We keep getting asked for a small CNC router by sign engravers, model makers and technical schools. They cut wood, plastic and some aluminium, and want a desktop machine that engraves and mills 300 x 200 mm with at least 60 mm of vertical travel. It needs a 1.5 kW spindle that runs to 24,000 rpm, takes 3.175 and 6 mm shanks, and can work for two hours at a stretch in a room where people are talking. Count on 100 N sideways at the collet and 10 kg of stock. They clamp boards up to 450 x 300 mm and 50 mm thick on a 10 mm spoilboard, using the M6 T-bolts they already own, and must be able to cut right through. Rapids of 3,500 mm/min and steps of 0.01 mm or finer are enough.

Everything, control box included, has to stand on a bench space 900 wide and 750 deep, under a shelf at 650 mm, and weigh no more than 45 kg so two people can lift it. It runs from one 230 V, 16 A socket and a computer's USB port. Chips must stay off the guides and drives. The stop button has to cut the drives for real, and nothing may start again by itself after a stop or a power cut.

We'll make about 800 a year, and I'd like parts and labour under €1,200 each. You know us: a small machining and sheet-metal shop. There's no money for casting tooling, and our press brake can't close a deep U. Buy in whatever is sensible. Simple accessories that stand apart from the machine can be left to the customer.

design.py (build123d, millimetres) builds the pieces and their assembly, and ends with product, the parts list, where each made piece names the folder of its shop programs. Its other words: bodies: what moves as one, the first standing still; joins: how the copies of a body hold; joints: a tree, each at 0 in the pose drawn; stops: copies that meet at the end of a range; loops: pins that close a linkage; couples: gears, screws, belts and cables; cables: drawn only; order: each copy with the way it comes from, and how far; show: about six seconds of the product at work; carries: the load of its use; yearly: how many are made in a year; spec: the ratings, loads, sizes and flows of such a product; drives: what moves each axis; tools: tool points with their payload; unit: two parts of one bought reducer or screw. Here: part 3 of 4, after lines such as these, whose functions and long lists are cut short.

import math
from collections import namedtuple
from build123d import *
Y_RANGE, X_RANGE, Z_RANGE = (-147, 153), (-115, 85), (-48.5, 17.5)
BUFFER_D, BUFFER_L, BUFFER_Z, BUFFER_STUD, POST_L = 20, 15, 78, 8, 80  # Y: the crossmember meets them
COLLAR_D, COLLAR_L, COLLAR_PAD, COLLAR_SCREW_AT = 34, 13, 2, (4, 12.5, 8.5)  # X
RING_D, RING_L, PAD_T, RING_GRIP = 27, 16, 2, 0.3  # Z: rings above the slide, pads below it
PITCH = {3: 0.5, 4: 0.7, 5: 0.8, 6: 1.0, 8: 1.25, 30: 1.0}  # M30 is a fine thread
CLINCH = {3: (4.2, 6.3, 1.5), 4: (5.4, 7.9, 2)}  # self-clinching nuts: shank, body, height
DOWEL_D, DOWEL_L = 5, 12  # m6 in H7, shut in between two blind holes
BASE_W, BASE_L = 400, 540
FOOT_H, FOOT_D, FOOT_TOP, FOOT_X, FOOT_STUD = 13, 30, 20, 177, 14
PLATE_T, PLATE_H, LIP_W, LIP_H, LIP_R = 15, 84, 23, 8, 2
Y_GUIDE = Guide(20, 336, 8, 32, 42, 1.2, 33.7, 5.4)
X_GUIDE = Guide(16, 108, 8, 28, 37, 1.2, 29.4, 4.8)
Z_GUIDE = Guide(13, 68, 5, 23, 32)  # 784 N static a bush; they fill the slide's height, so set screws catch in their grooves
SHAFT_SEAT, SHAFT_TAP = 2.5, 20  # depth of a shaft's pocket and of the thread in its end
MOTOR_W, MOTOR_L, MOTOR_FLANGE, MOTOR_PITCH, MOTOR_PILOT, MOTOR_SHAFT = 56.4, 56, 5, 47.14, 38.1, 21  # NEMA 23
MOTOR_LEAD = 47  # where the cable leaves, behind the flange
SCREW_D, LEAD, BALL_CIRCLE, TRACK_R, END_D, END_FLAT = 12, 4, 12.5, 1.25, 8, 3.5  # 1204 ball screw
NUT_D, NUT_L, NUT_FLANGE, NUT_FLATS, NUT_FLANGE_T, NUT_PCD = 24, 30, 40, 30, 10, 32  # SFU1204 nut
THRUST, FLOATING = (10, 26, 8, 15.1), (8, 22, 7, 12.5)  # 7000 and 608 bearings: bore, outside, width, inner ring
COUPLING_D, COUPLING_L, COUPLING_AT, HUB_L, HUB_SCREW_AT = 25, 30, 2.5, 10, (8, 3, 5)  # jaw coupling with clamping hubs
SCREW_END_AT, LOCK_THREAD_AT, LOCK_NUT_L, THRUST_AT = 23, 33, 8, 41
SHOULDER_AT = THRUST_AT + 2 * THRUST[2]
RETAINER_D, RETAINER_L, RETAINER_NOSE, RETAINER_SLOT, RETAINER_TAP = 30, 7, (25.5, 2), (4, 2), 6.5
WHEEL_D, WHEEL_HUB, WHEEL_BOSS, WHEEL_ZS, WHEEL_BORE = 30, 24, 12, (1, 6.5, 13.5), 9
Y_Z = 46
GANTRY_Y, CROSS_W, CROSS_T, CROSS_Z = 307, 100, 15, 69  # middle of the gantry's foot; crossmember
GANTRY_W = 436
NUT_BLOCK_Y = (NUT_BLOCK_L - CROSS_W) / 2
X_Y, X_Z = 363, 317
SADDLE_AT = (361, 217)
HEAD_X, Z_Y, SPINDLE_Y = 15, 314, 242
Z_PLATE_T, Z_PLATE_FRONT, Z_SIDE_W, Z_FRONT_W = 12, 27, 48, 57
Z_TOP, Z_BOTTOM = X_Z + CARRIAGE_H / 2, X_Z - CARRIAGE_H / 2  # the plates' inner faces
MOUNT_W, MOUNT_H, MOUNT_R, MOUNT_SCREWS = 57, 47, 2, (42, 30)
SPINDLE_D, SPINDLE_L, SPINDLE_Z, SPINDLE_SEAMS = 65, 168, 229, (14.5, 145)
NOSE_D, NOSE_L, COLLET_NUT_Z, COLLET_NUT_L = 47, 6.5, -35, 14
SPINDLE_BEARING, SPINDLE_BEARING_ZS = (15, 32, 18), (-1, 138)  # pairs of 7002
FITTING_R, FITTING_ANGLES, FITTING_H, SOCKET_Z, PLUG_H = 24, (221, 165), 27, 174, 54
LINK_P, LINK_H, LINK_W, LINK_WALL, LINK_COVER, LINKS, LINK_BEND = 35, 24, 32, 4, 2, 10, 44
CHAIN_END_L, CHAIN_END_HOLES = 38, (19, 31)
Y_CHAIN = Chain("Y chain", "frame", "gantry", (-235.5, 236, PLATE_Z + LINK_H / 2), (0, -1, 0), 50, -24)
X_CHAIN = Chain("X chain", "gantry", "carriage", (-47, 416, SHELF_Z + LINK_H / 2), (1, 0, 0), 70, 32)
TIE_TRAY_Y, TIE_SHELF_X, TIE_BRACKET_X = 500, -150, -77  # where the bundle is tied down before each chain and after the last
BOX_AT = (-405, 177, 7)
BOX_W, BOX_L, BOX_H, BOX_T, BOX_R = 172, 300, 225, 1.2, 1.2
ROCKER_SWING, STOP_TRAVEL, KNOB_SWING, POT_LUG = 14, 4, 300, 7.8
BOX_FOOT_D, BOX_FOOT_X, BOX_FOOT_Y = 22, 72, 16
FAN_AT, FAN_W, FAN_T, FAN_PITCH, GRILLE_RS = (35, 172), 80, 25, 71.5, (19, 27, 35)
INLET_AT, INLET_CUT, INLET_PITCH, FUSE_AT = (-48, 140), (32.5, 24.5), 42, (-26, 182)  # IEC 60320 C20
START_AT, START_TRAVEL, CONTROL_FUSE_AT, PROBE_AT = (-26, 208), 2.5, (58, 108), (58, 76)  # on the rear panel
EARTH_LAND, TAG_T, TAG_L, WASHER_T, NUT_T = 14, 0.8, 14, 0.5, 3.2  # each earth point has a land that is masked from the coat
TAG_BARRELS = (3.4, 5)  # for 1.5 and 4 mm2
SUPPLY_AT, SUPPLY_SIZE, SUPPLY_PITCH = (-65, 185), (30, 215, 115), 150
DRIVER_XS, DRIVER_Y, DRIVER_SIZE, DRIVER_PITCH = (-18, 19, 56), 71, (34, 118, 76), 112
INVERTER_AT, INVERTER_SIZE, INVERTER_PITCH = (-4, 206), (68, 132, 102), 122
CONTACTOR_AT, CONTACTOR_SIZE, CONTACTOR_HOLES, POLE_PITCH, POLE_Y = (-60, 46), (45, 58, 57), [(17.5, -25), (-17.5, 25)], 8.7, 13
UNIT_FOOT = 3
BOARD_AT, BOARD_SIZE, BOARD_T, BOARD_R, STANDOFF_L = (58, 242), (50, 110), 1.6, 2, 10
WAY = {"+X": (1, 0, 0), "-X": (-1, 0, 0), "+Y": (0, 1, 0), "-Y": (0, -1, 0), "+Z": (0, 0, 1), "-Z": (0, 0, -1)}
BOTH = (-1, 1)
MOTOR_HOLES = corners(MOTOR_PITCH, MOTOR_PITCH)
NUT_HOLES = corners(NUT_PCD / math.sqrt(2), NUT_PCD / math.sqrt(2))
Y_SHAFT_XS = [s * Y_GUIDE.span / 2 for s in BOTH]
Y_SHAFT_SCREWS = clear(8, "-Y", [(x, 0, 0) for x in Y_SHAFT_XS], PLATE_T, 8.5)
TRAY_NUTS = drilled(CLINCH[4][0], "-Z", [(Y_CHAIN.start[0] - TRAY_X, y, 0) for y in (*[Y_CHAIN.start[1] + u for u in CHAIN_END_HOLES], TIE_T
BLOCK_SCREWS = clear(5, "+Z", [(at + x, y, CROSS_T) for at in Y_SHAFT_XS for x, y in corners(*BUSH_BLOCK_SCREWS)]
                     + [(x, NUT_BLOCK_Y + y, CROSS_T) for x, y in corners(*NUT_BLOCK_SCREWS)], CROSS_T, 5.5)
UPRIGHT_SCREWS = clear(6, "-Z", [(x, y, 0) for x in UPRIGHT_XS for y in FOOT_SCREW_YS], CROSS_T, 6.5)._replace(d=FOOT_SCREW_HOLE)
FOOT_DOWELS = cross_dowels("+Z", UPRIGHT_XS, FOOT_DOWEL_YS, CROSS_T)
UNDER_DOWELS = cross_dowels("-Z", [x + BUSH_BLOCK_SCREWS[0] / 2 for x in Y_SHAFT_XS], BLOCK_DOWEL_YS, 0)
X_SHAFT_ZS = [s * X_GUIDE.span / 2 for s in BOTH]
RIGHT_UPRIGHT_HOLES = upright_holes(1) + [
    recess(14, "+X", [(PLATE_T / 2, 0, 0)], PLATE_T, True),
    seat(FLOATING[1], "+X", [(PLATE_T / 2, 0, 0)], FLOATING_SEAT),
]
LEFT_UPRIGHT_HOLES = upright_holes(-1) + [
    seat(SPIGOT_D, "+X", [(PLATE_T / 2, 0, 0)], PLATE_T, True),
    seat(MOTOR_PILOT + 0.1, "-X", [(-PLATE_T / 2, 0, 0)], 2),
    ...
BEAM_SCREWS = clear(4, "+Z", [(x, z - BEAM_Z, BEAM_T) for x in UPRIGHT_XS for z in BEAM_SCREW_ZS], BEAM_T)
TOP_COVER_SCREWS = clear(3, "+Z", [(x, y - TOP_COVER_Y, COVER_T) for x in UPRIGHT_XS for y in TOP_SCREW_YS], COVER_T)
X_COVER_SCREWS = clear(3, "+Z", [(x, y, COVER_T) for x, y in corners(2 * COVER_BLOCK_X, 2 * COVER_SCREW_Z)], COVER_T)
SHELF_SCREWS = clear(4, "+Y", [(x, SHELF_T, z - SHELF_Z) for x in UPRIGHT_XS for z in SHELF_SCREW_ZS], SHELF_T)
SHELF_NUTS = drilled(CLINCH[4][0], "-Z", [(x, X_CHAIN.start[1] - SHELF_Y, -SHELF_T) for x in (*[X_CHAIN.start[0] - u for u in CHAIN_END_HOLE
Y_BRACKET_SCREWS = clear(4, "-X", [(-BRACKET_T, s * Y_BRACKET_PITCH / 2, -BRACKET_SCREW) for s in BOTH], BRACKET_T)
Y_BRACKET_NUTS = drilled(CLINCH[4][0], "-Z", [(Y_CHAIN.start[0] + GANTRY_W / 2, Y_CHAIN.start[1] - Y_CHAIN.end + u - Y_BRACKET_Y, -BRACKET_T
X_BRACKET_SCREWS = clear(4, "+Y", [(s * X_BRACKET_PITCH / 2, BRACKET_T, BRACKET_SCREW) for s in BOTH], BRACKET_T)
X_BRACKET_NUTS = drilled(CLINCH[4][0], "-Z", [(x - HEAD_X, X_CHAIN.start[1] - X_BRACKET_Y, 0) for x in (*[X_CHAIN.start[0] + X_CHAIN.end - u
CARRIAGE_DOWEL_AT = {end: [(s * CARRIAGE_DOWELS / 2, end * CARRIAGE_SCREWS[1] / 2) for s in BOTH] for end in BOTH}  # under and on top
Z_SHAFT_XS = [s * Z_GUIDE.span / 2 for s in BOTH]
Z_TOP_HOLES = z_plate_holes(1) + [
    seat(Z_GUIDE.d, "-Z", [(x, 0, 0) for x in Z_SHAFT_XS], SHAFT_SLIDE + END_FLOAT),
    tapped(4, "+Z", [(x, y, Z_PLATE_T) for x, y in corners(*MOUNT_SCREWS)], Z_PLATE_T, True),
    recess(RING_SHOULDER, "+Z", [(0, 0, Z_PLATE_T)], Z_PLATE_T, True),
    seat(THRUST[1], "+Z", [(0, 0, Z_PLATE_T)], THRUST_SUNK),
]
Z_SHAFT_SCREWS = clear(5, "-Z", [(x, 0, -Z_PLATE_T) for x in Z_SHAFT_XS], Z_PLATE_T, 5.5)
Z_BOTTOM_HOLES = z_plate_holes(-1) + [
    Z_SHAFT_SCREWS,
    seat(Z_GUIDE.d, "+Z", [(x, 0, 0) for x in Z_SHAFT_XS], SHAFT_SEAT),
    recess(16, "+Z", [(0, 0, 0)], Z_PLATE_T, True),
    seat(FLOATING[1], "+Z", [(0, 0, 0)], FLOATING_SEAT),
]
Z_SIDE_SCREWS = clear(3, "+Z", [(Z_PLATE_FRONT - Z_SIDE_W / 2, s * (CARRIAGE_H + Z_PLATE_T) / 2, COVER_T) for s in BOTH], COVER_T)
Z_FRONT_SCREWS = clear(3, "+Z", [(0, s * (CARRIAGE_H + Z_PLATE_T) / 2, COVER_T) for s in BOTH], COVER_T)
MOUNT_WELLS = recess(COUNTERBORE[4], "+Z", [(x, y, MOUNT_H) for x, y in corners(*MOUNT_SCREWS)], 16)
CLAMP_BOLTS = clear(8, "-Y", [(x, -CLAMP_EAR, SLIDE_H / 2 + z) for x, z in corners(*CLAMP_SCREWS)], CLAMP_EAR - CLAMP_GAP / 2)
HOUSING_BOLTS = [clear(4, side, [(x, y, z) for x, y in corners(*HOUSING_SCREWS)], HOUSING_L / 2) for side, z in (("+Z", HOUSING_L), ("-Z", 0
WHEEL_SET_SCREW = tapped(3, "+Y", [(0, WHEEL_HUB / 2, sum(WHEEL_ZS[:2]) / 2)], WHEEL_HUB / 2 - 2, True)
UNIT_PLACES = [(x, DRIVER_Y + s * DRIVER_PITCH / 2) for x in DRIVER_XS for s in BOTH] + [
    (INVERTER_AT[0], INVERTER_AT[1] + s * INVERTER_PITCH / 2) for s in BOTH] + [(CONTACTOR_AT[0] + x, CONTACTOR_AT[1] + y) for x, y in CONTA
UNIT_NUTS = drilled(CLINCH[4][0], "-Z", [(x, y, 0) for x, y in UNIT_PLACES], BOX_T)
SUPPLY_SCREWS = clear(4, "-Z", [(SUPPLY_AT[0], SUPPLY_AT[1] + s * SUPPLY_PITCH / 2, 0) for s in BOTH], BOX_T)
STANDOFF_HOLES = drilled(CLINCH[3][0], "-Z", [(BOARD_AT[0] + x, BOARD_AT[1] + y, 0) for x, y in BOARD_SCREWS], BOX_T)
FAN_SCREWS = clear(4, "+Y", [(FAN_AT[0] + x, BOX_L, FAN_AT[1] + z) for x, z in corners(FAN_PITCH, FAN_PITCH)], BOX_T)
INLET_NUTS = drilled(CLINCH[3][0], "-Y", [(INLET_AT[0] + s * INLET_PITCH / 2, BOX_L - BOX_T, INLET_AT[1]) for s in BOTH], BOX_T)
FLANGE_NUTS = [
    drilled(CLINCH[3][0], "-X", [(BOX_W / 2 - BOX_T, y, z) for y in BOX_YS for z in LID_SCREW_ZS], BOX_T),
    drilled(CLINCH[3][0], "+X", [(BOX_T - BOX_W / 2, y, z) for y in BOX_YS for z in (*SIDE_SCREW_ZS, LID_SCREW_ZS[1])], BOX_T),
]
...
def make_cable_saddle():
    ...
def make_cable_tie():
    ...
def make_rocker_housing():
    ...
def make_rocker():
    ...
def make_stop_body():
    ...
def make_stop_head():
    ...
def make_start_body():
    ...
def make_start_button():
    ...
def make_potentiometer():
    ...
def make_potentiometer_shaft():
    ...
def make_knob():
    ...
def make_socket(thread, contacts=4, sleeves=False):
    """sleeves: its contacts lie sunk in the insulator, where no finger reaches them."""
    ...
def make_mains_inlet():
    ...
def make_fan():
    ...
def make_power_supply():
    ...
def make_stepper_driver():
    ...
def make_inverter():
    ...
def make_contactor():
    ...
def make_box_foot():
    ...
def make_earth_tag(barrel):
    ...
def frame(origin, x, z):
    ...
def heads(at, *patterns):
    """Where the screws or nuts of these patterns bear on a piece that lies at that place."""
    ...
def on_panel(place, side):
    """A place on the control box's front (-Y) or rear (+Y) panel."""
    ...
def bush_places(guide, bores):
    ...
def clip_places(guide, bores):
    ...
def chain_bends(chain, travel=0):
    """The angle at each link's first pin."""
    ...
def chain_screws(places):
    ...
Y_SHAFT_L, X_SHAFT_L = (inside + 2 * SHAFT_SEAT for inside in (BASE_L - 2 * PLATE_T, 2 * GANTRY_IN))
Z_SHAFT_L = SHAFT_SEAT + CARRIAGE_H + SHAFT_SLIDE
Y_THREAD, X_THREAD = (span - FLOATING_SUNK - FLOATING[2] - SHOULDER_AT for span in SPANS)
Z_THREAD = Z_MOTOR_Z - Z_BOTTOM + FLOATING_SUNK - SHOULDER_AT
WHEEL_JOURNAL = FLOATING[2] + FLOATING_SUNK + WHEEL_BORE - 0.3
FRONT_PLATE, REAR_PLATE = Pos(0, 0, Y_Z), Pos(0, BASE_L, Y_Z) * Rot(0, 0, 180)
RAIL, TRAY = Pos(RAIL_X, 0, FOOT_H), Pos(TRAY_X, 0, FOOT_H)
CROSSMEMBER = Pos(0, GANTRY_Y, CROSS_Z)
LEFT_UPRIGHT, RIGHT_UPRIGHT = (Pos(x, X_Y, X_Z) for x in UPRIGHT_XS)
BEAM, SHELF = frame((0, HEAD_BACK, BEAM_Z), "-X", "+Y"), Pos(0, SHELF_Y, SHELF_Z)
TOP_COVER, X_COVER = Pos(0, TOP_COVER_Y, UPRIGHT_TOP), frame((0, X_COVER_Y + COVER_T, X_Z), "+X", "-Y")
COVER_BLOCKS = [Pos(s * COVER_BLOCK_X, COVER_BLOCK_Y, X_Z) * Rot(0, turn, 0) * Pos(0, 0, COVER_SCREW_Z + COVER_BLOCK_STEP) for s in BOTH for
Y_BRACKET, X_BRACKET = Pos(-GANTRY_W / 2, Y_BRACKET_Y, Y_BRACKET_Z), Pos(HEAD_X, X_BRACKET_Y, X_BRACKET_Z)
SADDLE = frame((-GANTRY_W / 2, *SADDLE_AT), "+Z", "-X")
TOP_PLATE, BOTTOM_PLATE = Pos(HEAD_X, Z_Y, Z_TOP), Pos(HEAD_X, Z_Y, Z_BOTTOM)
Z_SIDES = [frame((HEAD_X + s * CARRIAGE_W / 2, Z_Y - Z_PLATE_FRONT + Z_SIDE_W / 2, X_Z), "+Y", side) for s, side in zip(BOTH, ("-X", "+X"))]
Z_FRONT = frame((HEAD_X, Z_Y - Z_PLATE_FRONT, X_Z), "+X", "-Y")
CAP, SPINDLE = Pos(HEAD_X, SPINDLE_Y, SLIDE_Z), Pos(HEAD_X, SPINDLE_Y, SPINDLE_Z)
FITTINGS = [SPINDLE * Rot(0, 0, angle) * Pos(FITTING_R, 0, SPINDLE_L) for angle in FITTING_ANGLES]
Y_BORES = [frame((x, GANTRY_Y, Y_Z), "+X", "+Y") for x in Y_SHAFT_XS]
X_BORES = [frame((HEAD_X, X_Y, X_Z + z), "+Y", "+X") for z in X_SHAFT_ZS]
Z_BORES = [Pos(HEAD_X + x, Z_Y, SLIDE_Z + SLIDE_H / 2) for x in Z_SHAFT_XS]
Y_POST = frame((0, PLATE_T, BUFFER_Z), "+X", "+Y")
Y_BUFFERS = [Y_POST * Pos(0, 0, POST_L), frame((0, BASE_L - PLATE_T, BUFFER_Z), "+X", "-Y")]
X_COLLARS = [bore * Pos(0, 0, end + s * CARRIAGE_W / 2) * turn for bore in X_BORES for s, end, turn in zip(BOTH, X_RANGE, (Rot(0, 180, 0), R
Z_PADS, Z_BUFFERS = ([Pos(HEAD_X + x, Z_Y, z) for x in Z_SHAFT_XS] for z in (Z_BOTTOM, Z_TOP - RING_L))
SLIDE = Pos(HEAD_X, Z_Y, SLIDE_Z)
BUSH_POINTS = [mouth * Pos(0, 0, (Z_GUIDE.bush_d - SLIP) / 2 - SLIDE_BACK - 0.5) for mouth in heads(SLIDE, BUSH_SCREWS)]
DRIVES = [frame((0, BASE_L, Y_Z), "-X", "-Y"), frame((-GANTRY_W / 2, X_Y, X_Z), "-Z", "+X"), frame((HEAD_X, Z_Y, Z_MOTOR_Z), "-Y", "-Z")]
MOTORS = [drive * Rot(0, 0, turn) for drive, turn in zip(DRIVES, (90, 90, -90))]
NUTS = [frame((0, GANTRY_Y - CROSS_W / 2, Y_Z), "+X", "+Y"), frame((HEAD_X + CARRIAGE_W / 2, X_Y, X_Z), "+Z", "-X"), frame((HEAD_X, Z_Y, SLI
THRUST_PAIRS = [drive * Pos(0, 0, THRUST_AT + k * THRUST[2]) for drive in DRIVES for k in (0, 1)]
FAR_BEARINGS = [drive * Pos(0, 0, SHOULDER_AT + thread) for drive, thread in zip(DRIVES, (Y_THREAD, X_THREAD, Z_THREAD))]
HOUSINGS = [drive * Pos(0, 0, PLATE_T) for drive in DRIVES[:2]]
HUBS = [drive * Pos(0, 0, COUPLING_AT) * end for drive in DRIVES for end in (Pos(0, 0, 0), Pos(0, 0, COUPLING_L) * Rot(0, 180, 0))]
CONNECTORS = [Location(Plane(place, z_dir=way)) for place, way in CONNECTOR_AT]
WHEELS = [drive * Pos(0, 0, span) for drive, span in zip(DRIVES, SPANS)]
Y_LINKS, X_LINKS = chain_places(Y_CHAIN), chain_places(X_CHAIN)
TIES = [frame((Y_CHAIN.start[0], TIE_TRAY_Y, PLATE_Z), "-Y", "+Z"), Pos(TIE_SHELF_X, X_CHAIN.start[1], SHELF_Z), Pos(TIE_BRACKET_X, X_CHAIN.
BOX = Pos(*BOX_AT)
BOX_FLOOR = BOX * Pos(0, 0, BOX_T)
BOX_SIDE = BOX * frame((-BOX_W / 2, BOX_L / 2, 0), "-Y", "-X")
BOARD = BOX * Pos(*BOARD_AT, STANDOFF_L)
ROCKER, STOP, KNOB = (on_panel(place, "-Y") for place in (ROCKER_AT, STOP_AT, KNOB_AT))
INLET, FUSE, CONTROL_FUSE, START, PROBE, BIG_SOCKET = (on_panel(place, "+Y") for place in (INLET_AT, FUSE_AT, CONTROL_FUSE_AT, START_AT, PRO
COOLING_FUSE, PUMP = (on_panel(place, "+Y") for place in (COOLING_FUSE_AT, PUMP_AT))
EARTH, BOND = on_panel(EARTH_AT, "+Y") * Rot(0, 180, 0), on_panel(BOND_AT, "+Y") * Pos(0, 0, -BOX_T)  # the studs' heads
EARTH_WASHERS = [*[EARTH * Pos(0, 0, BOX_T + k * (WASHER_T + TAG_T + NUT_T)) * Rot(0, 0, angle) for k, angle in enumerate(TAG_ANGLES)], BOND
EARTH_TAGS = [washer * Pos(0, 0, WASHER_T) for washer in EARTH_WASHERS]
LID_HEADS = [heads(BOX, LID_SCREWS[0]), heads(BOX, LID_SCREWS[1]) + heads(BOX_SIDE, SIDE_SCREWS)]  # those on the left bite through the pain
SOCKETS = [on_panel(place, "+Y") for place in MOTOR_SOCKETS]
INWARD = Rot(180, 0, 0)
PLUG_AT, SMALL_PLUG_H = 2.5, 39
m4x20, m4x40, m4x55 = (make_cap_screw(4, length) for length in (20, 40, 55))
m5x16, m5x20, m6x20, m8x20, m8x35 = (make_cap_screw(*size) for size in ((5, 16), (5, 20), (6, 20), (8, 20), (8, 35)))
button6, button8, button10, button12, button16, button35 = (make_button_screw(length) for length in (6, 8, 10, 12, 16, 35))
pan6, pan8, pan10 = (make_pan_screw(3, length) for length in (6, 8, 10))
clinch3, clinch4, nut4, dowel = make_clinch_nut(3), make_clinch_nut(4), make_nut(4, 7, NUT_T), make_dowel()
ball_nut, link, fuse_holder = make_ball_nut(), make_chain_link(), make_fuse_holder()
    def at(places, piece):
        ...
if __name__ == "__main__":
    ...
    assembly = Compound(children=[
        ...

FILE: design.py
        *at(heads(REAR_PLATE, Y_SHAFT_SCREWS) + heads(FRONT_PLATE, Y_SHAFT_SCREWS), m8x20),  # Y shaft screw
        *at([Pos(x, GANTRY_Y, Y_Z) for x in Y_SHAFT_XS], make_bush_block()),  # Bush block
        *at(bush_places(Y_GUIDE, Y_BORES), make_ball_bush(Y_GUIDE)),  # Y bush
        *at(clip_places(Y_GUIDE, Y_BORES), make_circlip(Y_GUIDE)),  # Y circlip
        Y_POST * make_buffer_post(),  # Buffer post-1
        *at(Y_BUFFERS, make_buffer()),  # Y buffer
        Pos(0, GANTRY_Y + NUT_BLOCK_Y, Y_Z) * make_nut_block(),  # Nut block-1
        CROSSMEMBER * make_crossmember(),  # Crossmember-1
        *at(heads(CROSSMEMBER, BLOCK_SCREWS), m5x20),  # Block screw
        *at([mouth * Pos(0, 0, -DOWEL_L / 2) for mouth in heads(CROSSMEMBER, *UNDER_DOWELS)], dowel),  # Block dowel
        LEFT_UPRIGHT * make_left_upright(),  # Left upright-1
        RIGHT_UPRIGHT * make_right_upright(),  # Right upright-1
        *at(heads(CROSSMEMBER, UPRIGHT_SCREWS), m6x20),  # Upright screw
        *at([mouth * Pos(0, 0, -DOWEL_L / 2) for mouth in heads(CROSSMEMBER, *FOOT_DOWELS)], dowel),  # Upright dowel
        *at([frame((0, X_Y, X_Z + z), "+Y", "+X") for z in X_SHAFT_ZS], make_guide_shaft(X_GUIDE, X_SHAFT_L)),  # X shaft
        *at(heads(LEFT_UPRIGHT, LEFT_UPRIGHT_HOLES[0]) + heads(RIGHT_UPRIGHT, RIGHT_UPRIGHT_HOLES[0]), m8x20),  # X shaft screw
        BEAM * make_back_beam(),  # Back beam-1
        *at(heads(BEAM, BEAM_SCREWS), button12),  # Beam screw
        SHELF * make_chain_shelf(),  # Chain shelf-1
        *at(heads(SHELF, SHELF_SCREWS), button16),  # Shelf screw
        TOP_COVER * make_top_cover(),  # Top cover-1
        *at(heads(TOP_COVER, TOP_COVER_SCREWS), pan8),  # Top cover screw
        X_COVER * make_x_cover(),  # X cover-1
        *at(heads(X_COVER, X_COVER_SCREWS), pan8),  # X cover screw
        *at(COVER_BLOCKS, make_cover_block()),  # Cover block
        *at(heads(LEFT_UPRIGHT, LEFT_UPRIGHT_HOLES[1]) + heads(RIGHT_UPRIGHT, RIGHT_UPRIGHT_HOLES[1]), m5x16),  # Cover block screw
        Pos(HEAD_X, X_Y, X_Z) * make_x_carriage(),  # X carriage-1
        *at(bush_places(X_GUIDE, X_BORES), make_ball_bush(X_GUIDE)),  # X bush
        *at(clip_places(X_GUIDE, X_BORES), make_circlip(X_GUIDE)),  # X circlip
        *at(X_COLLARS, make_stop_collar()),  # X stop collar
        *at([collar * facing("+X", [COLLAR_SCREW_AT])[0] for collar in X_COLLARS], make_cap_screw(5, 12)),  # Collar screw
        TOP_PLATE * make_z_top_plate(),  # Z top plate-1
        BOTTOM_PLATE * make_z_bottom_plate(),  # Z bottom plate-1
        *at(heads(TOP_PLATE, Z_TOP_HOLES[0]) + heads(BOTTOM_PLATE, Z_BOTTOM_HOLES[0]), m5x16),  # Z plate screw
        *at([Pos(HEAD_X + x, X_Y + y, z - DOWEL_L / 2) for end, z in ((1, Z_TOP), (-1, Z_BOTTOM)) for x, y in CARRIAGE_DOWEL_AT[end]], dowel),  # Z plate dowel
        *at([BOTTOM_PLATE * Pos(x, 0, Z_SHAFT_L / 2 - SHAFT_SEAT) for x in Z_SHAFT_XS], make_guide_shaft(Z_GUIDE, Z_SHAFT_L, BOTH[:1])),  # Z shaft
        *at(heads(BOTTOM_PLATE, Z_SHAFT_SCREWS), m5x16),  # Z shaft screw
        TOP_PLATE * Pos(0, 0, Z_PLATE_T) * make_z_motor_mount(),  # Z motor mount-1
        *at(heads(TOP_PLATE * Pos(0, 0, Z_PLATE_T - MOUNT_WELLS.depth), MOUNT_WELLS), m4x40),  # Mount screw
        *at(Z_SIDES, make_z_side_cover()),  # Z side cover
        Z_FRONT * make_z_front_cover(),  # Z front cover-1
        *at([head for side in Z_SIDES for head in heads(side, Z_SIDE_SCREWS)] + heads(Z_FRONT, Z_FRONT_SCREWS), pan6),  # Z cover screw
        SLIDE * make_z_slide(),  # Z slide-1
        *at(bush_places(Z_GUIDE, Z_BORES), make_ball_bush(Z_GUIDE)),  # Z bush
        *at(BUSH_POINTS, make_cone_screw()),  # Z bush screw
        *at(Z_PADS, make_ring(Z_GUIDE.d - RING_GRIP, RING_D, PAD_T)),  # Z pad
        *at(Z_BUFFERS, make_ring(Z_GUIDE.d - RING_GRIP, RING_D, RING_L)),  # Z buffer
        CAP * make_clamp_cap(),  # Clamp cap-1
        *at(heads(CAP, CLAMP_BOLTS), m8x35),  # Clamp screw

        DRIVES[0] * Pos(0, 0, SHOULDER_AT) * make_ball_screw(Y_THREAD, True),  # Y ball screw-1
        DRIVES[1] * Pos(0, 0, SHOULDER_AT) * make_ball_screw(X_THREAD, True),  # X ball screw-1
        DRIVES[2] * Pos(0, 0, SHOULDER_AT) * make_ball_screw(Z_THREAD, False),  # Z ball screw-1
        NUTS[0] * ball_nut,  # Y ball nut-1
        NUTS[1] * ball_nut,  # X ball nut-1
        NUTS[2] * ball_nut,  # Z ball nut-1
        *at([nut * Pos(x, y, -NUT_FLANGE_T) * INWARD for nut in NUTS for x, y in NUT_HOLES], m4x20),  # Ball nut screw
        *at(THRUST_PAIRS, make_inner_ring(THRUST)),  # Thrust bearing inner
        *at(THRUST_PAIRS, make_outer_ring(THRUST)),  # Thrust bearing outer
        *at(FAR_BEARINGS, make_inner_ring(FLOATING)),  # Floating bearing inner
        *at(FAR_BEARINGS, make_outer_ring(FLOATING)),  # Floating bearing outer
        *at([ring * Pos(0, 0, -LOCK_NUT_L) for ring in THRUST_PAIRS[::2]], make_lock_nut()),  # Lock nut
        *at(HOUSINGS, make_thrust_housing()),  # Thrust housing
        *at([ring * Pos(0, 0, -RETAINER_L) for ring in THRUST_PAIRS[::2]], make_bearing_retainer()),  # Bearing retainer
        *at([head for housing in HOUSINGS for head in heads(housing, HOUSING_BOLTS[0])], m4x55),  # Housing screw
        *at(HUBS, make_coupling_hub()),  # Coupling hub
        *at([hub * Pos(0, 0, HUB_L) for hub in HUBS[::2]], make_coupling_spider()),  # Coupling spider
        *at([hub * facing("+Y", [HUB_SCREW_AT])[0] for hub in HUBS], make_cap_screw(3, 10)),  # Coupling screw
        *at(MOTORS, make_stepper_stator()),  # Stepper stator
        *at(DRIVES, make_stepper_rotor()),  # Stepper rotor
        *at([motor * Pos(x, y, -MOTOR_FLANGE) * INWARD for motor in MOTORS for x, y in MOTOR_HOLES], m5x16),  # Motor screw
        *at(CONNECTORS, make_lead_socket()),  # Motor lead socket
        *at(CONNECTORS, make_lead_plug()),  # Motor lead plug
        *at(WHEELS, make_handwheel()),  # Handwheel
        *at([wheel * Pos(0, 0, WHEEL_ZS[2]) for wheel in WHEELS], pan10),  # Handwheel screw
        *at([heads(wheel, WHEEL_SET_SCREW)[0] * Pos(0, 0, END_FLAT + 8 - WHEEL_HUB / 2) for wheel in WHEELS], make_set_screw(3, 8)),  # Handwheel set screw
        SPINDLE * make_spindle_jacket(),  # Spindle jacket-1
        SPINDLE * make_spindle_nose(),  # Spindle nose-1
        SPINDLE * make_spindle_cap(),  # Spindle cap-1
        SPINDLE * make_spindle_stator(),  # Spindle stator-1
        SPINDLE * make_spindle_shaft(),  # Spindle rotor-1
        *at([SPINDLE * Pos(0, 0, z) for z in SPINDLE_BEARING_ZS], make_spindle_bearings()),  # Spindle bearing pair
        SPINDLE * Pos(0, 0, COLLET_NUT_Z) * make_collet(),  # Collet-1
        SPINDLE * Pos(0, 0, COLLET_NUT_Z) * make_collet_nut(),  # Collet nut-1
        *at(FITTINGS, make_water_fitting()),  # Water fitting
        *at([SPINDLE * Pos(0, 0, SOCKET_Z) * Rot(0, 0, 20), BIG_SOCKET * Pos(0, 0, PLUG_AT)], make_plug(20, PLUG_H)),  # Spindle plug
        *at([Y_LINKS[0], X_LINKS[0]], make_chain_fixed_end()),  # Chain fixed end
        *at(Y_LINKS[1:-1] + X_LINKS[1:-1], link),  # Chain link
        *at([Y_LINKS[-1], X_LINKS[-1]], make_chain_moving_end()),  # Chain moving end
        *at(chain_screws(Y_LINKS) + chain_screws(X_LINKS), button8),  # Chain screw
        *at(heads(TRAY, TRAY_NUTS) + heads(Y_BRACKET, Y_BRACKET_NUTS) + heads(SHELF, SHELF_NUTS) + heads(X_BRACKET, X_BRACKET_NUTS), clinch4),  # Chain clinch nut
        Y_BRACKET * make_y_chain_bracket(),  # Y chain bracket-1
        X_BRACKET * make_x_chain_bracket(),  # X chain bracket-1
        *at(TIES, make_cable_tie()),  # Cable tie
        *at([tie * Pos(0, 0, 2) for tie in TIES], button8),  # Tie screw
        SADDLE * make_cable_saddle(),  # Cable saddle-1
        *at(heads(Y_BRACKET, Y_BRACKET_SCREWS) + [SADDLE * Pos(0, 0, 2)] + heads(X_BRACKET, X_BRACKET_SCREWS), button10),  # Bracket screw
        BOX * make_box_chassis(),  # Box chassis-1
        BOX * make_box_lid(),  # Box lid-1
        BOX_SIDE * make_box_side(),  # Box side-1
        *at(LID_HEADS[0] + [head * Pos(0, 0, 0.4) for head in LID_HEADS[1]], pan6),  # Lid screw
        *at(LID_HEADS[1], make_ring(3.2, 6, 0.4)),  # Lid washer
        *at(heads(BOX, *FLANGE_NUTS, INLET_NUTS, *FLOOR_NUTS), clinch3),  # Panel clinch nut
        *at(heads(BOX, UNIT_NUTS), clinch4),  # Floor clinch nut
        *at([BOX * Pos(s * BOX_FOOT_X, y, 0) for s in BOTH for y in (BOX_FOOT_Y, BOX_L - BOX_FOOT_Y)], make_box_foot()),  # Box foot
        BOX_FLOOR * Pos(*SUPPLY_AT) * make_power_supply(),  # Power supply-1
        *at(heads(BOX, SUPPLY_SCREWS), button6),  # Supply screw
        *at([BOX_FLOOR * Pos(x, DRIVER_Y) for x in DRIVER_XS], make_stepper_driver()),  # Stepper driver
        BOX_FLOOR * Pos(*INVERTER_AT) * make_inverter(),  # Inverter-1
        BOX_FLOOR * Pos(*CONTACTOR_AT) * make_contactor(),  # Contactor-1
        *at([BOX_FLOOR * Pos(x, y, UNIT_FOOT) for x, y in UNIT_PLACES], button8),  # Unit screw
        BOARD * make_motion_board(),  # Motion board-1
        *at([BOX * Pos(*place) for place in STANDOFF_HOLES.places], make_ring(3, CLINCH[3][0], STANDOFF_L)),  # Board standoff
        *at(heads(BOARD, BOARD_HOLES), pan6),  # Board screw
        ROCKER * make_rocker_housing(),  # Mains switch housing-1
        ROCKER * make_rocker(),  # Mains switch rocker-1
        STOP * make_stop_body(),  # Stop button body-1
        STOP * make_stop_head(),  # Stop button head-1
        STOP * Pos(0, 0, -BOX_T) * INWARD * make_nut(16, 19, 4),  # Stop button nut-1
        START * make_start_body(),  # Start button body-1
        START * make_start_button(),  # Start button-1
        START * Pos(0, 0, -BOX_T) * INWARD * make_nut(16, 18, 3),  # Start button nut-1
        KNOB * make_potentiometer(),  # Speed potentiometer-1
        KNOB * make_potentiometer_shaft(),  # Potentiometer shaft-1
        KNOB * make_nut(7, 10, 2.5),  # Potentiometer nut-1
        KNOB * make_knob(),  # Speed knob-1
        heads(KNOB, KNOB_SET_SCREW)[0] * Pos(0, 0, POT_FLAT + 8 + KNOB_SET_SCREW.places[0][1]) * make_set_screw(3, 8),  # Knob set screw-1
        INLET * make_mains_inlet(),  # Mains inlet-1
        *at([INLET * Pos(s * INLET_PITCH / 2, 0, 3) for s in BOTH], pan8),  # Inlet screw
        EARTH * make_clinch_stud(16),  # Earth stud-1
        BOND * make_clinch_stud(10),  # Frame earth stud-1
        EARTH_TAGS[-1] * Pos(0, 0, TAG_T) * button10,  # Earth screw-1
        *at(EARTH_WASHERS, make_ring(4.3, 8, WASHER_T)),  # Earth washer
        *at(EARTH_TAGS[:3], make_earth_tag(TAG_BARRELS[0])),  # Earth tag
        *at(EARTH_TAGS[3:], make_earth_tag(TAG_BARRELS[1])),  # Frame earth tag
        *at([place * Pos(0, 0, TAG_T) for place in EARTH_TAGS[:-1]], nut4),  # Earth nut
        FUSE * fuse_holder,  # Fuse holder-1
        CONTROL_FUSE * fuse_holder,  # Control fuse holder-1
        COOLING_FUSE * fuse_holder,  # Cooling fuse holder-1
        *at([holder * Pos(0, 0, -BOX_T) * INWARD for holder in (FUSE, CONTROL_FUSE, COOLING_FUSE)], make_nut(14, 17, 3)),  # Fuse holder nut
        on_panel(FAN_AT, "+Y") * Pos(0, 0, -BOX_T) * INWARD * make_fan(),  # Fan-1
        *at(heads(BOX, FAN_SCREWS), button35),  # Fan screw
        *at([head * Pos(0, 0, -BOX_T - FAN_T) * INWARD for head in heads(BOX, FAN_SCREWS)], make_nylon_nut()),  # Fan nut
        *at(SOCKETS, make_socket(16)),  # Motor socket
        *at([*SOCKETS, PUMP], make_nut(16, 18, 2)),  # Motor socket nut
        *at([socket * Pos(0, 0, PLUG_AT) for socket in SOCKETS], make_plug(16, SMALL_PLUG_H)),  # Motor plug
        BIG_SOCKET * make_socket(20, sleeves=True),  # Spindle socket-1
        BIG_SOCKET * make_nut(20, 23, 2),  # Spindle socket nut-1
        PUMP * make_socket(16, 2),  # Pump socket-1
        PROBE * make_socket(12, 2),  # Probe socket-1
        PROBE * make_nut(12, 14, 2),  # Probe socket nut-1
    ])


# ================================================================ The product

def copies(name, first=1, last=None):
    return [f"{name}-{k}" for k in range(first, (last or first) + 1)]


def of_axis(axis, *names):
    """Of pieces that each drive has in equal number (name, or name and count), those of drive 0 (Y), 1 (X) or 2 (Z)."""
    counted = [name if isinstance(name, tuple) else (name, 1) for name in names]
    return [copy for name, n in counted for copy in copies(name, axis * n + 1, axis * n + n)]


def made(name, material, finish="aluminium"):
    threads = {"threads": [FINE_THREADS[name]]} if name in FINE_THREADS else {}
    return {name: {"folder": name.lower().replace(" ", "_"), "material": material, "finish": finish, **threads}}


def unit(what, material, finish, grams, *threads):
    return {"bought": what, "material": material, "finish": finish, "grams": grams, **({"threads": list(threads)} if threads else {})}


def thread(male, d, pitch, z0, z1, x=0, y=0):
    return {"male": male, "d": d, "pitch": pitch, "from": [x, y, z0], "to": [x, y, z1]}


def guide_pieces(axis, guide, length, ends=BOTH):
    taps = [thread(False, guide.screw, PITCH[guide.screw], s * length / 2, s * (length / 2 - SHAFT_TAP)) for s in ends]
    shaft = f"linear shaft {guide.d} h6 x {length:g} +-0.2, hardened, ground and chromed, {'both ends' if len(ends) > 1 else 'one end'} tapped M{guide.screw}"
    clip = {"bought": f"bore circlip DIN 472 {guide.bush_d} x {guide.clip_t:g}", "material": "spring steel", "finish": "blackened steel", "flexible": True}
    return {
        f"{axis} shaft": unit(shaft, "hardened shaft steel", "chrome", round(0.00616 * guide.d ** 2 * length), *taps),
        f"{axis} bush": unit(f"linear ball bush {guide.d} x {guide.bush_d} x {guide.bush_l}", "bearing steel", "ground steel", round(0.0042 * (guide.bush_d ** 2 - guide.d ** 2) * guide.bush_l * 0.79)),
        **({f"{axis} circlip": clip} if guide.clip_t else {}),
    }


def ball_screw_pieces(axis, length, wheel):
    what, end = f"ball screw and nut 12 x 4, thread {length:g} long, ends machined, 8.8 kN", length + WHEEL_JOURNAL
    threads = [thread(True, SCREW_D, LEAD, 0, length), thread(True, THRUST[0], 1, LOCK_THREAD_AT - SHOULDER_AT, THRUST_AT + 1 - SHOULDER_AT)]
    return {
        f"{axis} ball screw": unit(what, "bearing steel", "bright steel", round(0.8 * length + 30), *threads, *([thread(False, 3, 0.5, end, end - 8)] if wheel else [])),
        f"{axis} ball nut": unit(what, "bearing steel", "grey steel", 137, thread(False, SCREW_D, LEAD, -NUT_FLANGE_T, NUT_L)),
    }


STEPPER = "NEMA 23 stepper motor, 56 x 56, D shaft 8, 1.2 N m, 2.8 A"
SPINDLE_MOTOR = "water-cooled spindle motor 65 x 168, 1.5 kW, 220 V, 400 Hz, 24000 rpm, ER11, with a 4-pole socket"
THRUST_BEARING = "angular contact ball bearing 7000, 10 x 26 x 8, sealed, one of a matched DF pair for 1.9 kN of thrust"
COUPLING = "jaw coupling 25 x 30, bores 8 and 8, clamping hubs, spider 92 Shore A, 5 N m"
CONNECTOR = "in-line connector, 4 poles at 3 mm pitch, keyed and latched, 250 V, 5 A"
DRAG_CHAIN = "enclosed drag chain 20 x 24, pitch 35, R48, with snap-open covers"  # the covers are one piece with their links
MAINS_SWITCH = "lit rocker switch 31 x 25, 2-pole, 16 A, 230 V, snap-in"
STOP_BUTTON = "emergency stop button 16 mm, 24 mm head, twist release, 2 NC, 1.5 A, 240 V"
START_BUTTON = "panel push button 16 mm, momentary, flush, 3 A"
POTENTIOMETER = "rotary potentiometer 16 mm, 10k linear, D shaft, M7"
MOTOR_SOCKET, POWER_SOCKET = "GX16 aviation panel socket, 4 pins, 125 V, 5 A", "GX20 aviation panel socket, reversed, 4 female contacts, 250 V, 10 A"
BOX_PAINT = "#e2e2de paint"
BLACK_SCREWS = {
    "ISO4762 M5x12": ["Collar screw"], "ISO4762 M3x10": ["Coupling screw"], "ISO4762 M4x20": ["Ball nut screw"], "ISO4762 M4x40": ["Mount screw"], "ISO4762 M4x55": ["Housing screw"],
    "ISO4762 M5x16": ["Cover block screw", "Z plate screw", "Z shaft screw", "Motor screw"], "ISO4762 M5x20": ["Block screw"], "ISO4762 M6x20": ["Upright screw"],
    "ISO4762 M8x20": ["Y shaft screw", "X shaft screw"], "ISO4762 M8x35": ["Clamp screw"], "ISO4026 M3x8": ["Handwheel set screw", "Knob set screw"],
}
BRIGHT_PARTS = {
    "ISO7380 M4x6": ["Supply screw"], "ISO7380 M4x8": ["Chain screw", "Tie screw", "Unit screw"], "ISO7380 M4x10": ["Bracket screw", "Earth screw"],
    "ISO7380 M4x12": ["Bed screw", "Beam screw"], "ISO7380 M4x16": ["Shelf screw"], "ISO7380 M4x35": ["Fan screw"], "ISO7045 M4x10": ["Strip screw"], "ISO7045 M4x12": ["Rail screw"],
    "ISO7045 M3x6": ["Z cover screw", "Lid screw", "Board screw"], "ISO7045 M3x8": ["Top cover screw", "X cover screw", "Inlet screw"], "ISO7045 M3x10": ["Handwheel screw"],
    "ISO4032 M4": ["Earth nut"], "ISO10511 M4": ["Fan nut"], "CLINCH M3": ["Panel clinch nut"], "CLINCH M4": ["Chain clinch nut", "Floor clinch nut"],
    f"STANDOFF M3x{STANDOFF_L}": ["Board standoff"], f"ISO2338 {DOWEL_D}x{DOWEL_L}": ["Block dowel", "Upright dowel", "Z plate dowel"],
    "STUD M4x16": ["Earth stud"], "STUD M4x10": ["Frame earth stud"], "BEARING 608": ["Floating bearing inner", "Floating bearing outer"],
}
MADE_FROM = {
    "aluminium 6063-T6": ["Front plate", "Rear plate", "Side rail", "Chain tray", "Bed section", "Bed strip", "Chain shelf"],
    "aluminium 6061-T6": ["Bush block", "Nut block", "Crossmember", "Left upright", "Right upright", "Cover block", "X carriage", "Z top plate", "Z bottom plate",
                          "Z motor mount", "Z slide", "Clamp cap", "Thrust housing", "Handwheel"],
    "aluminium 5052-H32": ["Back beam", "Top cover", "X cover", "Z side cover", "Z front cover", "Y chain bracket", "X chain bracket"],
}
FINE_THREADS = {name: thread(male, RETAINER_D, PITCH[RETAINER_D], z, z + length) for name, male, z, length in (
    ("Bearing retainer", True, 0, RETAINER_L - RETAINER_NOSE[1]), ("Thrust housing", False, LOCK_THREAD_AT - PLATE_T, RETAINER_TAP), ("Z motor mount", False, MOUNT_H - LOCK_THREAD_AT, -RETAINER_TAP))}
PIECES = {
    **{name: entry for material, names in MADE_FROM.items() for piece in names for name, entry in made(piece, material).items()},
    **made("Bearing retainer", "free-cutting steel 11SMnPb30", "blackened steel"),
    **made("Box chassis", "steel DC01", BOX_PAINT), **made("Box lid", "steel DC01", BOX_PAINT), **made("Box side", "steel DC01", BOX_PAINT),
    **made("Motion board", "FR4", "green plastic"),
    **{name: {"bought": size, "finish": "blackened steel"} for size, names in BLACK_SCREWS.items() for name in names},
    **{name: {"bought": size, "finish": "bright steel"} for size, names in BRIGHT_PARTS.items() for name in names},
    **guide_pieces("Y", Y_GUIDE, Y_SHAFT_L), **guide_pieces("X", X_GUIDE, X_SHAFT_L), **guide_pieces("Z", Z_GUIDE, Z_SHAFT_L, BOTH[:1]),
    **ball_screw_pieces("Y", Y_THREAD, True), **ball_screw_pieces("X", X_THREAD, True), **ball_screw_pieces("Z", Z_THREAD, False),
    "Thrust bearing inner": unit(THRUST_BEARING, "bearing steel", "bright steel", 6),
    "Thrust bearing outer": unit(THRUST_BEARING, "bearing steel", "bright steel", 13),
    "Coupling hub": unit(COUPLING, "aluminium", "aluminium", 13, {"male": False, "d": 3, "pitch": PITCH[3], "from": [HUB_SCREW_AT[0], -0.5, HUB_SCREW_AT[2]], "to": [HUB_SCREW_AT[0], -8.5, HUB_SCREW_AT[2]]}),
    "Coupling spider": unit(COUPLING, "polyurethane", "red plastic", 3),
    "Z bush screw": unit("cone point set screw ISO 4027 M4 x 6", "steel", "blackened steel", 0.4, thread(True, 4, PITCH[4], 1.75, 6)),
    "Lock nut": unit("precision lock nut ZM10, M10 x 1, 18 x 8, with locking pegs", "steel", "blackened steel", 10, thread(False, THRUST[0], 1, 0, LOCK_NUT_L)),
    "Y buffer": unit("polyurethane stop buffer 20 x 15, 90 Shore A, with an M6 x 8 stud", "steel and polyurethane", "black plastic", 11, thread(True, 6, 1, 0, -BUFFER_STUD)),
    "Buffer post": unit("male-female hexagon standoff M6 x 80 + 8, 10 across flats", "steel", "zinc steel", 53, thread(True, 6, 1, 0, -BUFFER_STUD), thread(False, 6, 1, POST_L, POST_L - 12)),
    "X stop collar": unit("clamping shaft collar 16 x 34 x 13 with a polyurethane pad", "steel", "blackened steel", 68,
                          {"male": False, "d": 5, "pitch": PITCH[5], "from": [-0.75, *COLLAR_SCREW_AT[1:]], "to": [-10, *COLLAR_SCREW_AT[1:]]}),
    "Z buffer": unit(f"polyurethane rubber buffer ring {Z_GUIDE.d} x {RING_D} x {RING_L}, 90 Shore A", "rubber", "black rubber", 8.5),
    "Z pad": unit(f"polyurethane rubber washer {Z_GUIDE.d} x {RING_D} x {PAD_T}, 90 Shore A", "rubber", "black rubber", 1.1),
    "Foot": unit("machine foot 30 x 13 with an M6 stud and a rubber sole", "steel and rubber", "black plastic", 30, thread(True, 6, 1, 0, FOOT_STUD)),
    "Stepper stator": unit(STEPPER, "laminated steel", "black paint", 500),
    "Stepper rotor": unit(STEPPER, "stainless steel 303", "ground steel", 200),
    "Motor lead socket": unit(CONNECTOR, "PA6", "black plastic", 1.5),
    "Motor lead plug": unit(CONNECTOR, "PA6", "black plastic", 1.2),
    "Spindle jacket": unit(SPINDLE_MOTOR, "stainless steel 304", "polished stainless steel", 980),
    "Spindle nose": unit(SPINDLE_MOTOR, "stainless steel 304", "polished stainless steel", 400),
    "Spindle cap": unit(SPINDLE_MOTOR, "stainless steel 304", "chrome", 560, thread(True, 20, 1, SOCKET_Z, SOCKET_Z + 12), *[
        thread(False, 8, 1, SPINDLE_L, SPINDLE_L - 6, FITTING_R * math.cos(math.radians(a)), FITTING_R * math.sin(math.radians(a))) for a in FITTING_ANGLES]),
    "Spindle stator": unit(SPINDLE_MOTOR, "laminated steel and copper", "copper", 780),
    "Spindle rotor": unit(SPINDLE_MOTOR, "alloy steel 42CrMo4", "ground steel", 540, thread(True, 14, 0.75, COLLET_NUT_Z + 5, COLLET_NUT_Z + 14)),
    "Spindle bearing pair": unit(SPINDLE_MOTOR, "bearing steel", "ground steel", 60),
    "Collet": unit("ER11 collet 3.175", "spring steel", "ground steel", 7),
    "Collet nut": unit("ER11 collet nut M14 x 0.75", "alloy steel 42CrMo4", "blackened steel", 12, thread(False, 14, 0.75, 2.8, COLLET_NUT_L)),
    "Water fitting": unit("compression fitting M8 x 1 for 8 x 5 tube, with its sealing ring", "brass, nickel plated", "chrome", 16, thread(True, 8, 1, 0, -5)),
    # The plug at the box has pins, the one on the spindle has sleeves; their shells are alike, so they are one piece
    "Spindle plug": unit("GX20 aviation plug, 4 contacts, 250 V, 10 A", "zinc alloy, nickel plated", "chrome", 48, thread(False, 20, 1, 0, 12)),
    "Motor plug": unit("GX16 aviation plug, 4 contacts, 125 V, 5 A", "zinc alloy, nickel plated", "chrome", 24, thread(False, 16, 1, 0, 9.6)),
    "Motor socket": unit(MOTOR_SOCKET, "zinc alloy, nickel plated", "nickel", 12, thread(True, 16, 1, 0, 12.1)),
    "Motor socket nut": unit("panel nut M16 x 1", "brass, nickel plated", "nickel", 1.4, thread(False, 16, 1, 0, 2)),
    "Spindle socket": unit(POWER_SOCKET, "zinc alloy, nickel plated", "nickel", 20, thread(True, 20, 1, 0, 14.5)),
    "Spindle socket nut": unit("panel nut M20 x 1", "brass, nickel plated", "nickel", 2.4, thread(False, 20, 1, 0, 2)),
    "Pump socket": unit("GX16 aviation panel socket, 2 pins, 125 V, 5 A", "zinc alloy, nickel plated", "nickel", 12, thread(True, 16, 1, 0, 12.1)),
    "Probe socket": unit("GX12 aviation panel socket, 2 pins, 125 V, 5 A", "zinc alloy, nickel plated", "nickel", 6, thread(True, 12, 1, 0, 9.7)),
    "Probe socket nut": unit("panel nut M12 x 1", "brass, nickel plated", "nickel", 1, thread(False, 12, 1, 0, 2)),
    "Chain link": unit(DRAG_CHAIN, "PA6-GF30", "black plastic", 11),
    "Chain fixed end": unit(DRAG_CHAIN, "PA6-GF30", "black plastic", 12),
    "Chain moving end": unit(DRAG_CHAIN, "PA6-GF30", "black plastic", 12),
    "Cable saddle": unit("screw-mount cable saddle 20 x 29", "PA6", "black plastic", 2.3),
    "Cable tie": unit("screw-mount tie base with a 4.8 mm cable tie", "PA6", "black plastic", 2.4),
    "Box foot": {"bought": f"FOOT {BOX_FOOT_D}x{BOX_AT[2]}"},
    "Power supply": unit("enclosed power supply 230 V to 24 V, 350 W, 14.6 A", "aluminium", "aluminium", 760, *[thread(False, 4, 0.7, 0, 6, 0, s * SUPPLY_PITCH / 2) for s in BOTH]),
    "Stepper driver": unit("stepper driver DM542, 20 to 50 V, 4.2 A", "aluminium", "black paint", 280),
    "Inverter": unit("spindle inverter 1.5 kW, 230 V single phase to 220 V three phase, 7 A, 400 Hz", "ABS V0", "dark grey plastic", 800),
    "Contactor": unit("mini contactor, 3 poles 20 A and 1 NO, insulated for 690 V, coil 24 V DC 3 W with suppressor", "PA6 V0", "grey plastic", 225),
    "Fan": unit("axial fan 80 x 80 x 25, 24 V, 2.4 W", "PBT-GF30", "black plastic", 74),
    "Mains switch housing": unit(MAINS_SWITCH, "PA6", "black plastic", 11),
    "Mains switch rocker": unit(MAINS_SWITCH, "PC", "#b01822 plastic", 4),
    "Stop button body": unit(STOP_BUTTON, "PA6", "black plastic", 10, thread(True, 16, 1, -9.5, 0)),
    "Stop button head": unit(STOP_BUTTON, "PA6", "red plastic", 6),
    "Stop button nut": unit("fixing ring M16 x 1", "PA6", "grey plastic", 1.5, thread(False, 16, 1, 0, 4)),
    "Start button body": unit(START_BUTTON, "stainless steel 304", "stainless steel", 13.7, thread(True, 16, 1, -15, 0)),
    "Start button": unit(START_BUTTON, "stainless steel 304", "stainless steel", 2.3),
    "Start button nut": unit("panel nut M16 x 1, 3 thick", "brass, nickel plated", "nickel", 2.4, thread(False, 16, 1, 0, 3)),
    "Speed potentiometer": unit(POTENTIOMETER, "zinc steel", "zinc steel", 8, thread(True, 7, 0.75, -BOX_T, 5)),
    "Potentiometer shaft": unit(POTENTIOMETER, "aluminium", "aluminium", 1.5),
    "Potentiometer nut": unit("panel nut M7 x 0.75", "brass, nickel plated", "nickel", 0.8, thread(False, 7, 0.75, 0, 2.5)),
    "Speed knob": unit("control knob 20 with a skirt of 27 and a brass bush, for a 6 mm shaft", "ABS", "#8d939e plastic", 6,
                       {"male": False, "d": 3, "pitch": PITCH[3], "from": list(KNOB_SET_SCREW.places[0]), "to": [0, -3, KNOB_SET_SCREW.places[0][2]]}),
    "Mains inlet": unit("IEC appliance inlet C20, 16 A, 250 V", "PA6 V0", "black plastic", 18),
    "Fuse holder": unit("panel fuse holder 6.3 x 32, 16 A, 250 V, with a T16A fuse", "PA6 V0", "black plastic", 11, thread(True, 14, 1, -10, 0)),
    "Control fuse holder": unit("panel fuse holder 6.3 x 32, 16 A, 250 V, with an F1A fuse", "PA6 V0", "black plastic", 11, thread(True, 14, 1, -10, 0)),
    "Cooling fuse holder": unit("panel fuse holder 6.3 x 32, 16 A, 250 V, with a T1A fuse", "PA6 V0", "black plastic", 11, thread(True, 14, 1, -10, 0)),
    "Fuse holder nut": unit("fixing ring M14 x 1", "PA6", "black plastic", 0.5, thread(False, 14, 1, 0, 3)),
    "Earth washer": unit("toothed lock washer DIN 6797 A 4.3", "spring steel", "zinc steel", 0.1),
    "Lid washer": unit("toothed lock washer DIN 6797 A 3.2", "spring steel", "zinc steel", 0.05),
    "Earth tag": unit("ring terminal M4, 1.5 mm2", "copper", "tin", 0.7),
    "Frame earth tag": unit("ring terminal M4, 4 mm2", "copper", "tin", 1),
}

CHAINS = [(Y_CHAIN, Y_LINKS), (X_CHAIN, X_LINKS)]


def link_bodies(chain):
    """The bodies from the chain's fixed end to its moving end."""
    return [chain.on, *[f"{chain.name} link {k + 1}" for k in range(LINKS)], chain.to]


def screw_body(axis):
    wheel = ["Handwheel", "Handwheel screw", "Handwheel set screw"] if axis < 2 else []
    return [f"{'YXZ'[axis]} ball screw-1", *of_axis(axis, ("Thrust bearing inner", 2), "Floating bearing inner", "Lock nut", ("Coupling hub", 2), "Coupling spider", ("Coupling screw", 2), "Stepper rotor", *wheel)]


def drive_mount(axis):
    housing = ["Thrust housing", ("Housing screw", 4)] if axis < 2 else []
    return of_axis(axis, ("Thrust bearing outer", 2), "Bearing retainer", "Floating bearing outer", "Stepper stator", ("Motor screw", 4), "Motor lead socket", "Motor lead plug", *housing)


def ball_nut_of(axis):
    return [f"{'YXZ'[axis]} ball nut-1", *of_axis(axis, ("Ball nut screw", 4))]


def ones(*names):
    return [f"{name}-1" for name in names]


def every(counts):
    return [copy for name, n in counts.items() for copy in copies(name, 1, n)]


SPINDLE_CASE = [*ones("Spindle jacket", "Spindle nose", "Spindle cap", "Spindle stator"), *copies("Spindle bearing pair", 1, 2)]
BODIES = {
    "frame": ["Rear plate-1"],
    "gantry": [
        *ones("Crossmember", "Nut block", "Left upright", "Right upright", "Back beam", "Chain shelf", "Top cover", "X cover", "Y chain bracket", "Cable saddle", "Chain moving end"),
        *every({"Bush block": 2, "Y bush": 4, "Y circlip": 4, "Block screw": 12, "Block dowel": 3, "Upright screw": 6, "Upright dowel": 3, "X shaft": 2, "X stop collar": 4, "Collar screw": 4, "X shaft screw": 4, "Beam screw": 4, "Shelf screw": 4,
                "Top cover screw": 4, "X cover screw": 4, "Cover block": 4, "Cover block screw": 4, "Bracket screw": 3}),
        *ball_nut_of(0), *drive_mount(1), "Chain fixed end-2", "Cable tie-2", "Tie screw-2", *copies("Chain screw", 3, 6), *copies("Chain clinch nut", 4, 8)],
    "carriage": [
        *ones("X carriage", "Z top plate", "Z bottom plate", "Z motor mount", "Z front cover", "X chain bracket"),
        *every({"X bush": 4, "X circlip": 4, "Z plate screw": 8, "Z plate dowel": 4, "Z shaft": 2, "Z buffer": 2, "Z pad": 2, "Z shaft screw": 2, "Mount screw": 4, "Z side cover": 2, "Z cover screw": 6}),
        *ball_nut_of(1), *drive_mount(2), "Chain moving end-2", "Cable tie-3", "Tie screw-3", *copies("Chain screw", 7, 8), *copies("Chain clinch nut", 9, 11), *copies("Bracket screw", 4, 5)],
    "slide": [*ones("Z slide", "Clamp cap", "Spindle plug"), *every({"Z bush": 4, "Z bush screw": 4, "Clamp screw": 4, "Water fitting": 2}), *ball_nut_of(2), *SPINDLE_CASE],
    "spindle": ones("Spindle rotor", "Collet", "Collet nut"),
    "rocker": ones("Mains switch rocker"), "stop head": ones("Stop button head"), "start head": ones("Start button"), "knob": ones("Potentiometer shaft", "Speed knob", "Knob set screw"),
    **{f"{name} screw": screw_body(axis) for axis, name in enumerate("YXZ")},
    **{body: [f"Chain link-{n * LINKS + k + 1}"] for n, (chain, _) in enumerate(CHAINS) for k, body in enumerate(link_bodies(chain)[1:-1])},
}
CHAIN_NUTS = {host: copies("Chain clinch nut", *span) for host, span in (("Chain tray", (1, 3)), ("Y chain bracket", (4, 5)), ("Chain shelf", (6, 8)), ("X chain bracket", (9, 11)))}
JOINS = [
    # The sheet is squeezed into the undercut of a self-clinching nut, whose shank is drawn plain
    *[[nut, f"{host}-1", "press"] for host, nuts in CHAIN_NUTS.items() for nut in nuts],
    *[[nut, "Box chassis-1", "press"] for nut in every({"Panel clinch nut": 14, "Floor clinch nut": 10, "Board standoff": 4, "Earth stud": 1, "Frame earth stud": 1})],
    # A dowel m6 in H7 is only a light drive fit; what keeps it is that both its holes are blind
    *[[pin, hosts[k // 2], "press"] for name, hosts in (("Block dowel", copies("Bush block", 1, 2)), ("Upright dowel", ones("Left upright", "Right upright"))) for k, pin in enumerate(copies(name, 1, 3))],
    *[[pin, "X carriage-1", "press"] for pin in copies("Z plate dowel", 1, 4)],
    *[[ring, screw, "press"] for ring, screw in zip(copies("Floating bearing inner", 1, 3), ones("Y ball screw", "X ball screw", "Z ball screw"))],
    *[[foot, "Box chassis-1", "glue"] for foot in copies("Box foot", 1, 4)],
    *[[collar, f"X shaft-{k // 2 + 1}", "clamp"] for k, collar in enumerate(copies("X stop collar", 1, 4))],
    *[[hub, shaft, "clamp"] for axis, name in enumerate("YXZ") for hub, shaft in zip(of_axis(axis, ("Coupling hub", 2)), (f"Stepper rotor-{axis + 1}", f"{name} ball screw-1"))],
    *[[f"{ring}-{k}", f"Z shaft-{k}", "press"] for ring in ("Z buffer", "Z pad") for k in (1, 2)],
    *[[clip, host, "snap"] for axis, hosts in (("Y", ["Bush block-1"] * 2 + ["Bush block-2"] * 2), ("X", ["X carriage-1"] * 4))
      for clip, host in zip(copies(f"{axis} circlip", 1, 4), hosts)],
    ["Spindle jacket-1", "Clamp cap-1", "clamp"],  # the spindle is slid in its clamp to suit the cutter's length
    ["Mains switch housing-1", "Box chassis-1", "snap"],
]


def point(place):
    return [round(v, 3) for v in place.position]


def bend_axis(chain):
    return list(Vector(chain.way).cross(Vector(WAY["+Z"])))


AXES = [("Y", "frame", "gantry", WAY["+Y"], Y_RANGE, 66), ("X", "gantry", "carriage", WAY["+X"], X_RANGE, 66), ("Z", "carriage", "slide", WAY["+Z"], Z_RANGE, 66)]

JOINTS = [
    *[{"name": name, "type": "slide", "on": on, "moves": moves, "at": point(nut), "axis": way, "range": travel} for (name, on, moves, way, travel, _), nut in zip(AXES, NUTS)],
    {"name": "spindle", "type": "hinge", "on": "slide", "moves": "spindle", "at": point(SPINDLE), "axis": WAY["-Z"]},
    *[{"name": f"{name} screw", "type": "hinge", "on": on, "moves": f"{name} screw", "at": point(ring), "axis": way} for (name, on, _, way, _, _), ring in zip(AXES, THRUST_PAIRS[::2])],
    {"name": "mains switch", "type": "hinge", "on": "frame", "moves": "rocker", "at": point(ROCKER), "axis": WAY["+X"], "range": [0, ROCKER_SWING],
     "holds_by": ones("Mains switch housing", "Mains switch rocker")},
    # The head latches at the end of its stroke and is twisted to let go; only the stroke is given
    {"name": "stop button", "type": "slide", "on": "frame", "moves": "stop head", "at": point(STOP), "axis": WAY["+Y"], "range": [0, STOP_TRAVEL],
     "holds_by": ones("Stop button body", "Stop button head")},
    {"name": "start button", "type": "slide", "on": "frame", "moves": "start head", "at": point(START), "axis": WAY["-Y"], "range": [0, START_TRAVEL],
     "holds_by": ones("Start button body", "Start button")},
    {"name": "speed knob", "type": "hinge", "on": "frame", "moves": "knob", "at": point(KNOB), "axis": WAY["+Y"], "range": [-KNOB_SWING / 2, KNOB_SWING / 2],
     "holds_by": ones("Speed potentiometer", "Potentiometer shaft")},
    *[{"name": f"{chain.name} {k + 1}", "type": "hinge", "on": link_bodies(chain)[k], "moves": link_bodies(chain)[k + 1], "at": point(places[k + 1]), "axis": bend_axis(chain),
       "range": [round(-0.5 - bend, 1) if k else 0, round(LINK_BEND - bend, 1)], "limp": True} for chain, places in CHAINS for k, bend in enumerate(chain_bends(chain))],
]

# A third of the stepper's holding torque at full speed, and 70 % where it stalls, through the screw's lead at 90 %
THRUST_PER_NM = 2 * math.pi * 0.9 / (LEAD / 1000)
DRIVE_LIST = [
    *[{"joint": name, "by": of_axis(axis, "Stepper stator", "Stepper rotor"), "rated": round(1.2 / 3 * THRUST_PER_NM, -1), "peak": round(1.2 * 0.7 * THRUST_PER_NM, -1), "speed": speed}
      for axis, (name, *_, speed) in enumerate(AXES)],
    {"joint": "spindle", "by": ones("Spindle stator", "Spindle rotor"), "rated": 0.6, "peak": 0.9, "speed": 24000 * 6},
]

# ---- Electrics
# 230 V AC, 16 A (the inverter's rectifier draws 13 at full load), all on 1.5 mm2: inlet, T16A fuse, 2-pole mains switch, then the 24 V supply (350 W)
#   and, through two poles of the contactor (20 A), the inverter (1.5 kW).
# Earth: the inlet's lead is lowest on a clinched stud, the inverter's and the supply's lie above it, each under its own nut. The spindle's body is earthed from the inverter
#   by contact 4 of its cable, and the machine's frame by a 4 mm2 lead from a second stud. The minus of the 24 V is bonded to earth at the supply.
# 24 V DC, 14.6 A: through the contactor's third pole to the three DM542 drivers (4.2 A each, set to 2.8 A, 8 microsteps), and through an F1A fuse to the stop circuit.
#   From the X driver's terminals, so behind the contactor, a T1A fuse feeds the fan (0.1 A) and the pump's outlet (0.7 A), a GX16 socket with 2 pins.
#   Y, X and Z steppers: each from its driver through a GX16 socket (5 A), a cable of 4 x 0.75 mm2 and a connector (5 A) at the motor; X and Z through the Y chain, Z through the X chain too.
# Stop circuit, 24 V DC, 0.13 A: F1A fuse, both NC contacts of the stop button in series, the start button with the contactor's NO contact across it, the coil, minus.
#   The stop button, the mains switch or a power cut drops the contactor and so cuts inverter, drivers, fan and pump, and only the start button brings it back.
#   The board senses the coil's voltage through an optocoupler: when that goes, it aborts the job and opens the inverter's run contact.
# 220 V three phase, 0 to 400 Hz, 7 A: from the inverter through the GX20 socket (10 A) on a cable of 4 x 1 mm2 with an earthed screen, through both chains, to the spindle.
#   The speed knob's potentiometer goes to the inverter's 10 V analogue input.
# 5 V DC, 0.5 A: from the computer's USB port to the motion board, where a TVS array guards the port. It gives step, direction and enable to the optocouplers of each driver, and starts the inverter
#   through one of its own. A touch plate on the GX12 socket finds the work's zero. There are no brakes, encoders or limit switches.
# Water: two 8 x 5 tubes run through both chains to the spindle's jacket. They end behind the machine, where a 24 V pump in a bucket feeds them; it is left off
MOTOR_CABLE, SPINDLE_CABLE, TUBE_D, WRAP_PITCH = 5.5, 7.5, 8, 17
# In the Y chain, across and toward the inside of its bend: the tubes and the spindle's cable lie in different layers, and no layer is over 90 % full
LANES = {"X": (-8.65, -3.5), "feed": (-1.25, -3.5), "return": (7.4, -3.5), "spindle": (-5, 3.5), "Z": (3.1, 3.5)}
LIP_CLEAR = 1  # the bundle lies this far inside a chain's pins, clear of the links' lips


def stations(body, *spots):
    """Points of a cable on one body: a place and a direction each."""
    return [[body, [round(v, 2) for v in place], list(WAY.get(way, way))] for place, way in spots]


def through_chain(chain, places, across, inward):
    along = [(-CHAIN_END_L, 0), *[(LINK_P / 2, LIP_CLEAR)] * LINKS, (CHAIN_END_L, 0)]
    return [[body, point(place * Pos(u, across, inward + lift)), [round(v, 4) for v in place.x_axis.direction]] for body, place, (u, lift) in zip(link_bodies(chain), places, along)]


def to_gantry(lane):
    """Along the tray, through the Y chain and up the left upright to the saddle."""
    across, inward = LANES[lane]
    x, _, z = Y_CHAIN.start
    return (stations("frame", ((x + across, BASE_L, z + inward), "-Y")) + through_chain(Y_CHAIN, Y_LINKS, across, inward)
            + stations("gantry", *[((x + across, SADDLE_AT[0] + inward, SADDLE_AT[1] + dz), "+Z") for dz in (-20, 0)]))


def to_carriage(lane):
    """On round the upright's rear edge, along the shelf, through the X chain and under the tie on its bracket."""
    across, inward = LANES[lane]
    _, y, z = X_CHAIN.start
    return (to_gantry(lane) + stations("gantry", ((across - 262, 388 + 0.7 * inward, 266 - 0.7 * inward), (-0.05, 0.8, 0.6)), ((-GANTRY_W / 2 + 12, y - across, z - inward), "+X"))
            + through_chain(X_CHAIN, X_LINKS, -across, -inward) + stations("carriage", ((TIE_BRACKET_X + 4, y - across, z + 2 * X_CHAIN.radius + inward), "-X")))


def plug_end(socket, length):
    return point(socket * Pos(0, 0, PLUG_AT + length)), "+Y"


def motor_lead(axis):
    return point(MOTORS[axis] * Pos(0, -MOTOR_W / 2 - 1.5, -MOTOR_LEAD)), tuple(MOTORS[axis].y_axis.direction)
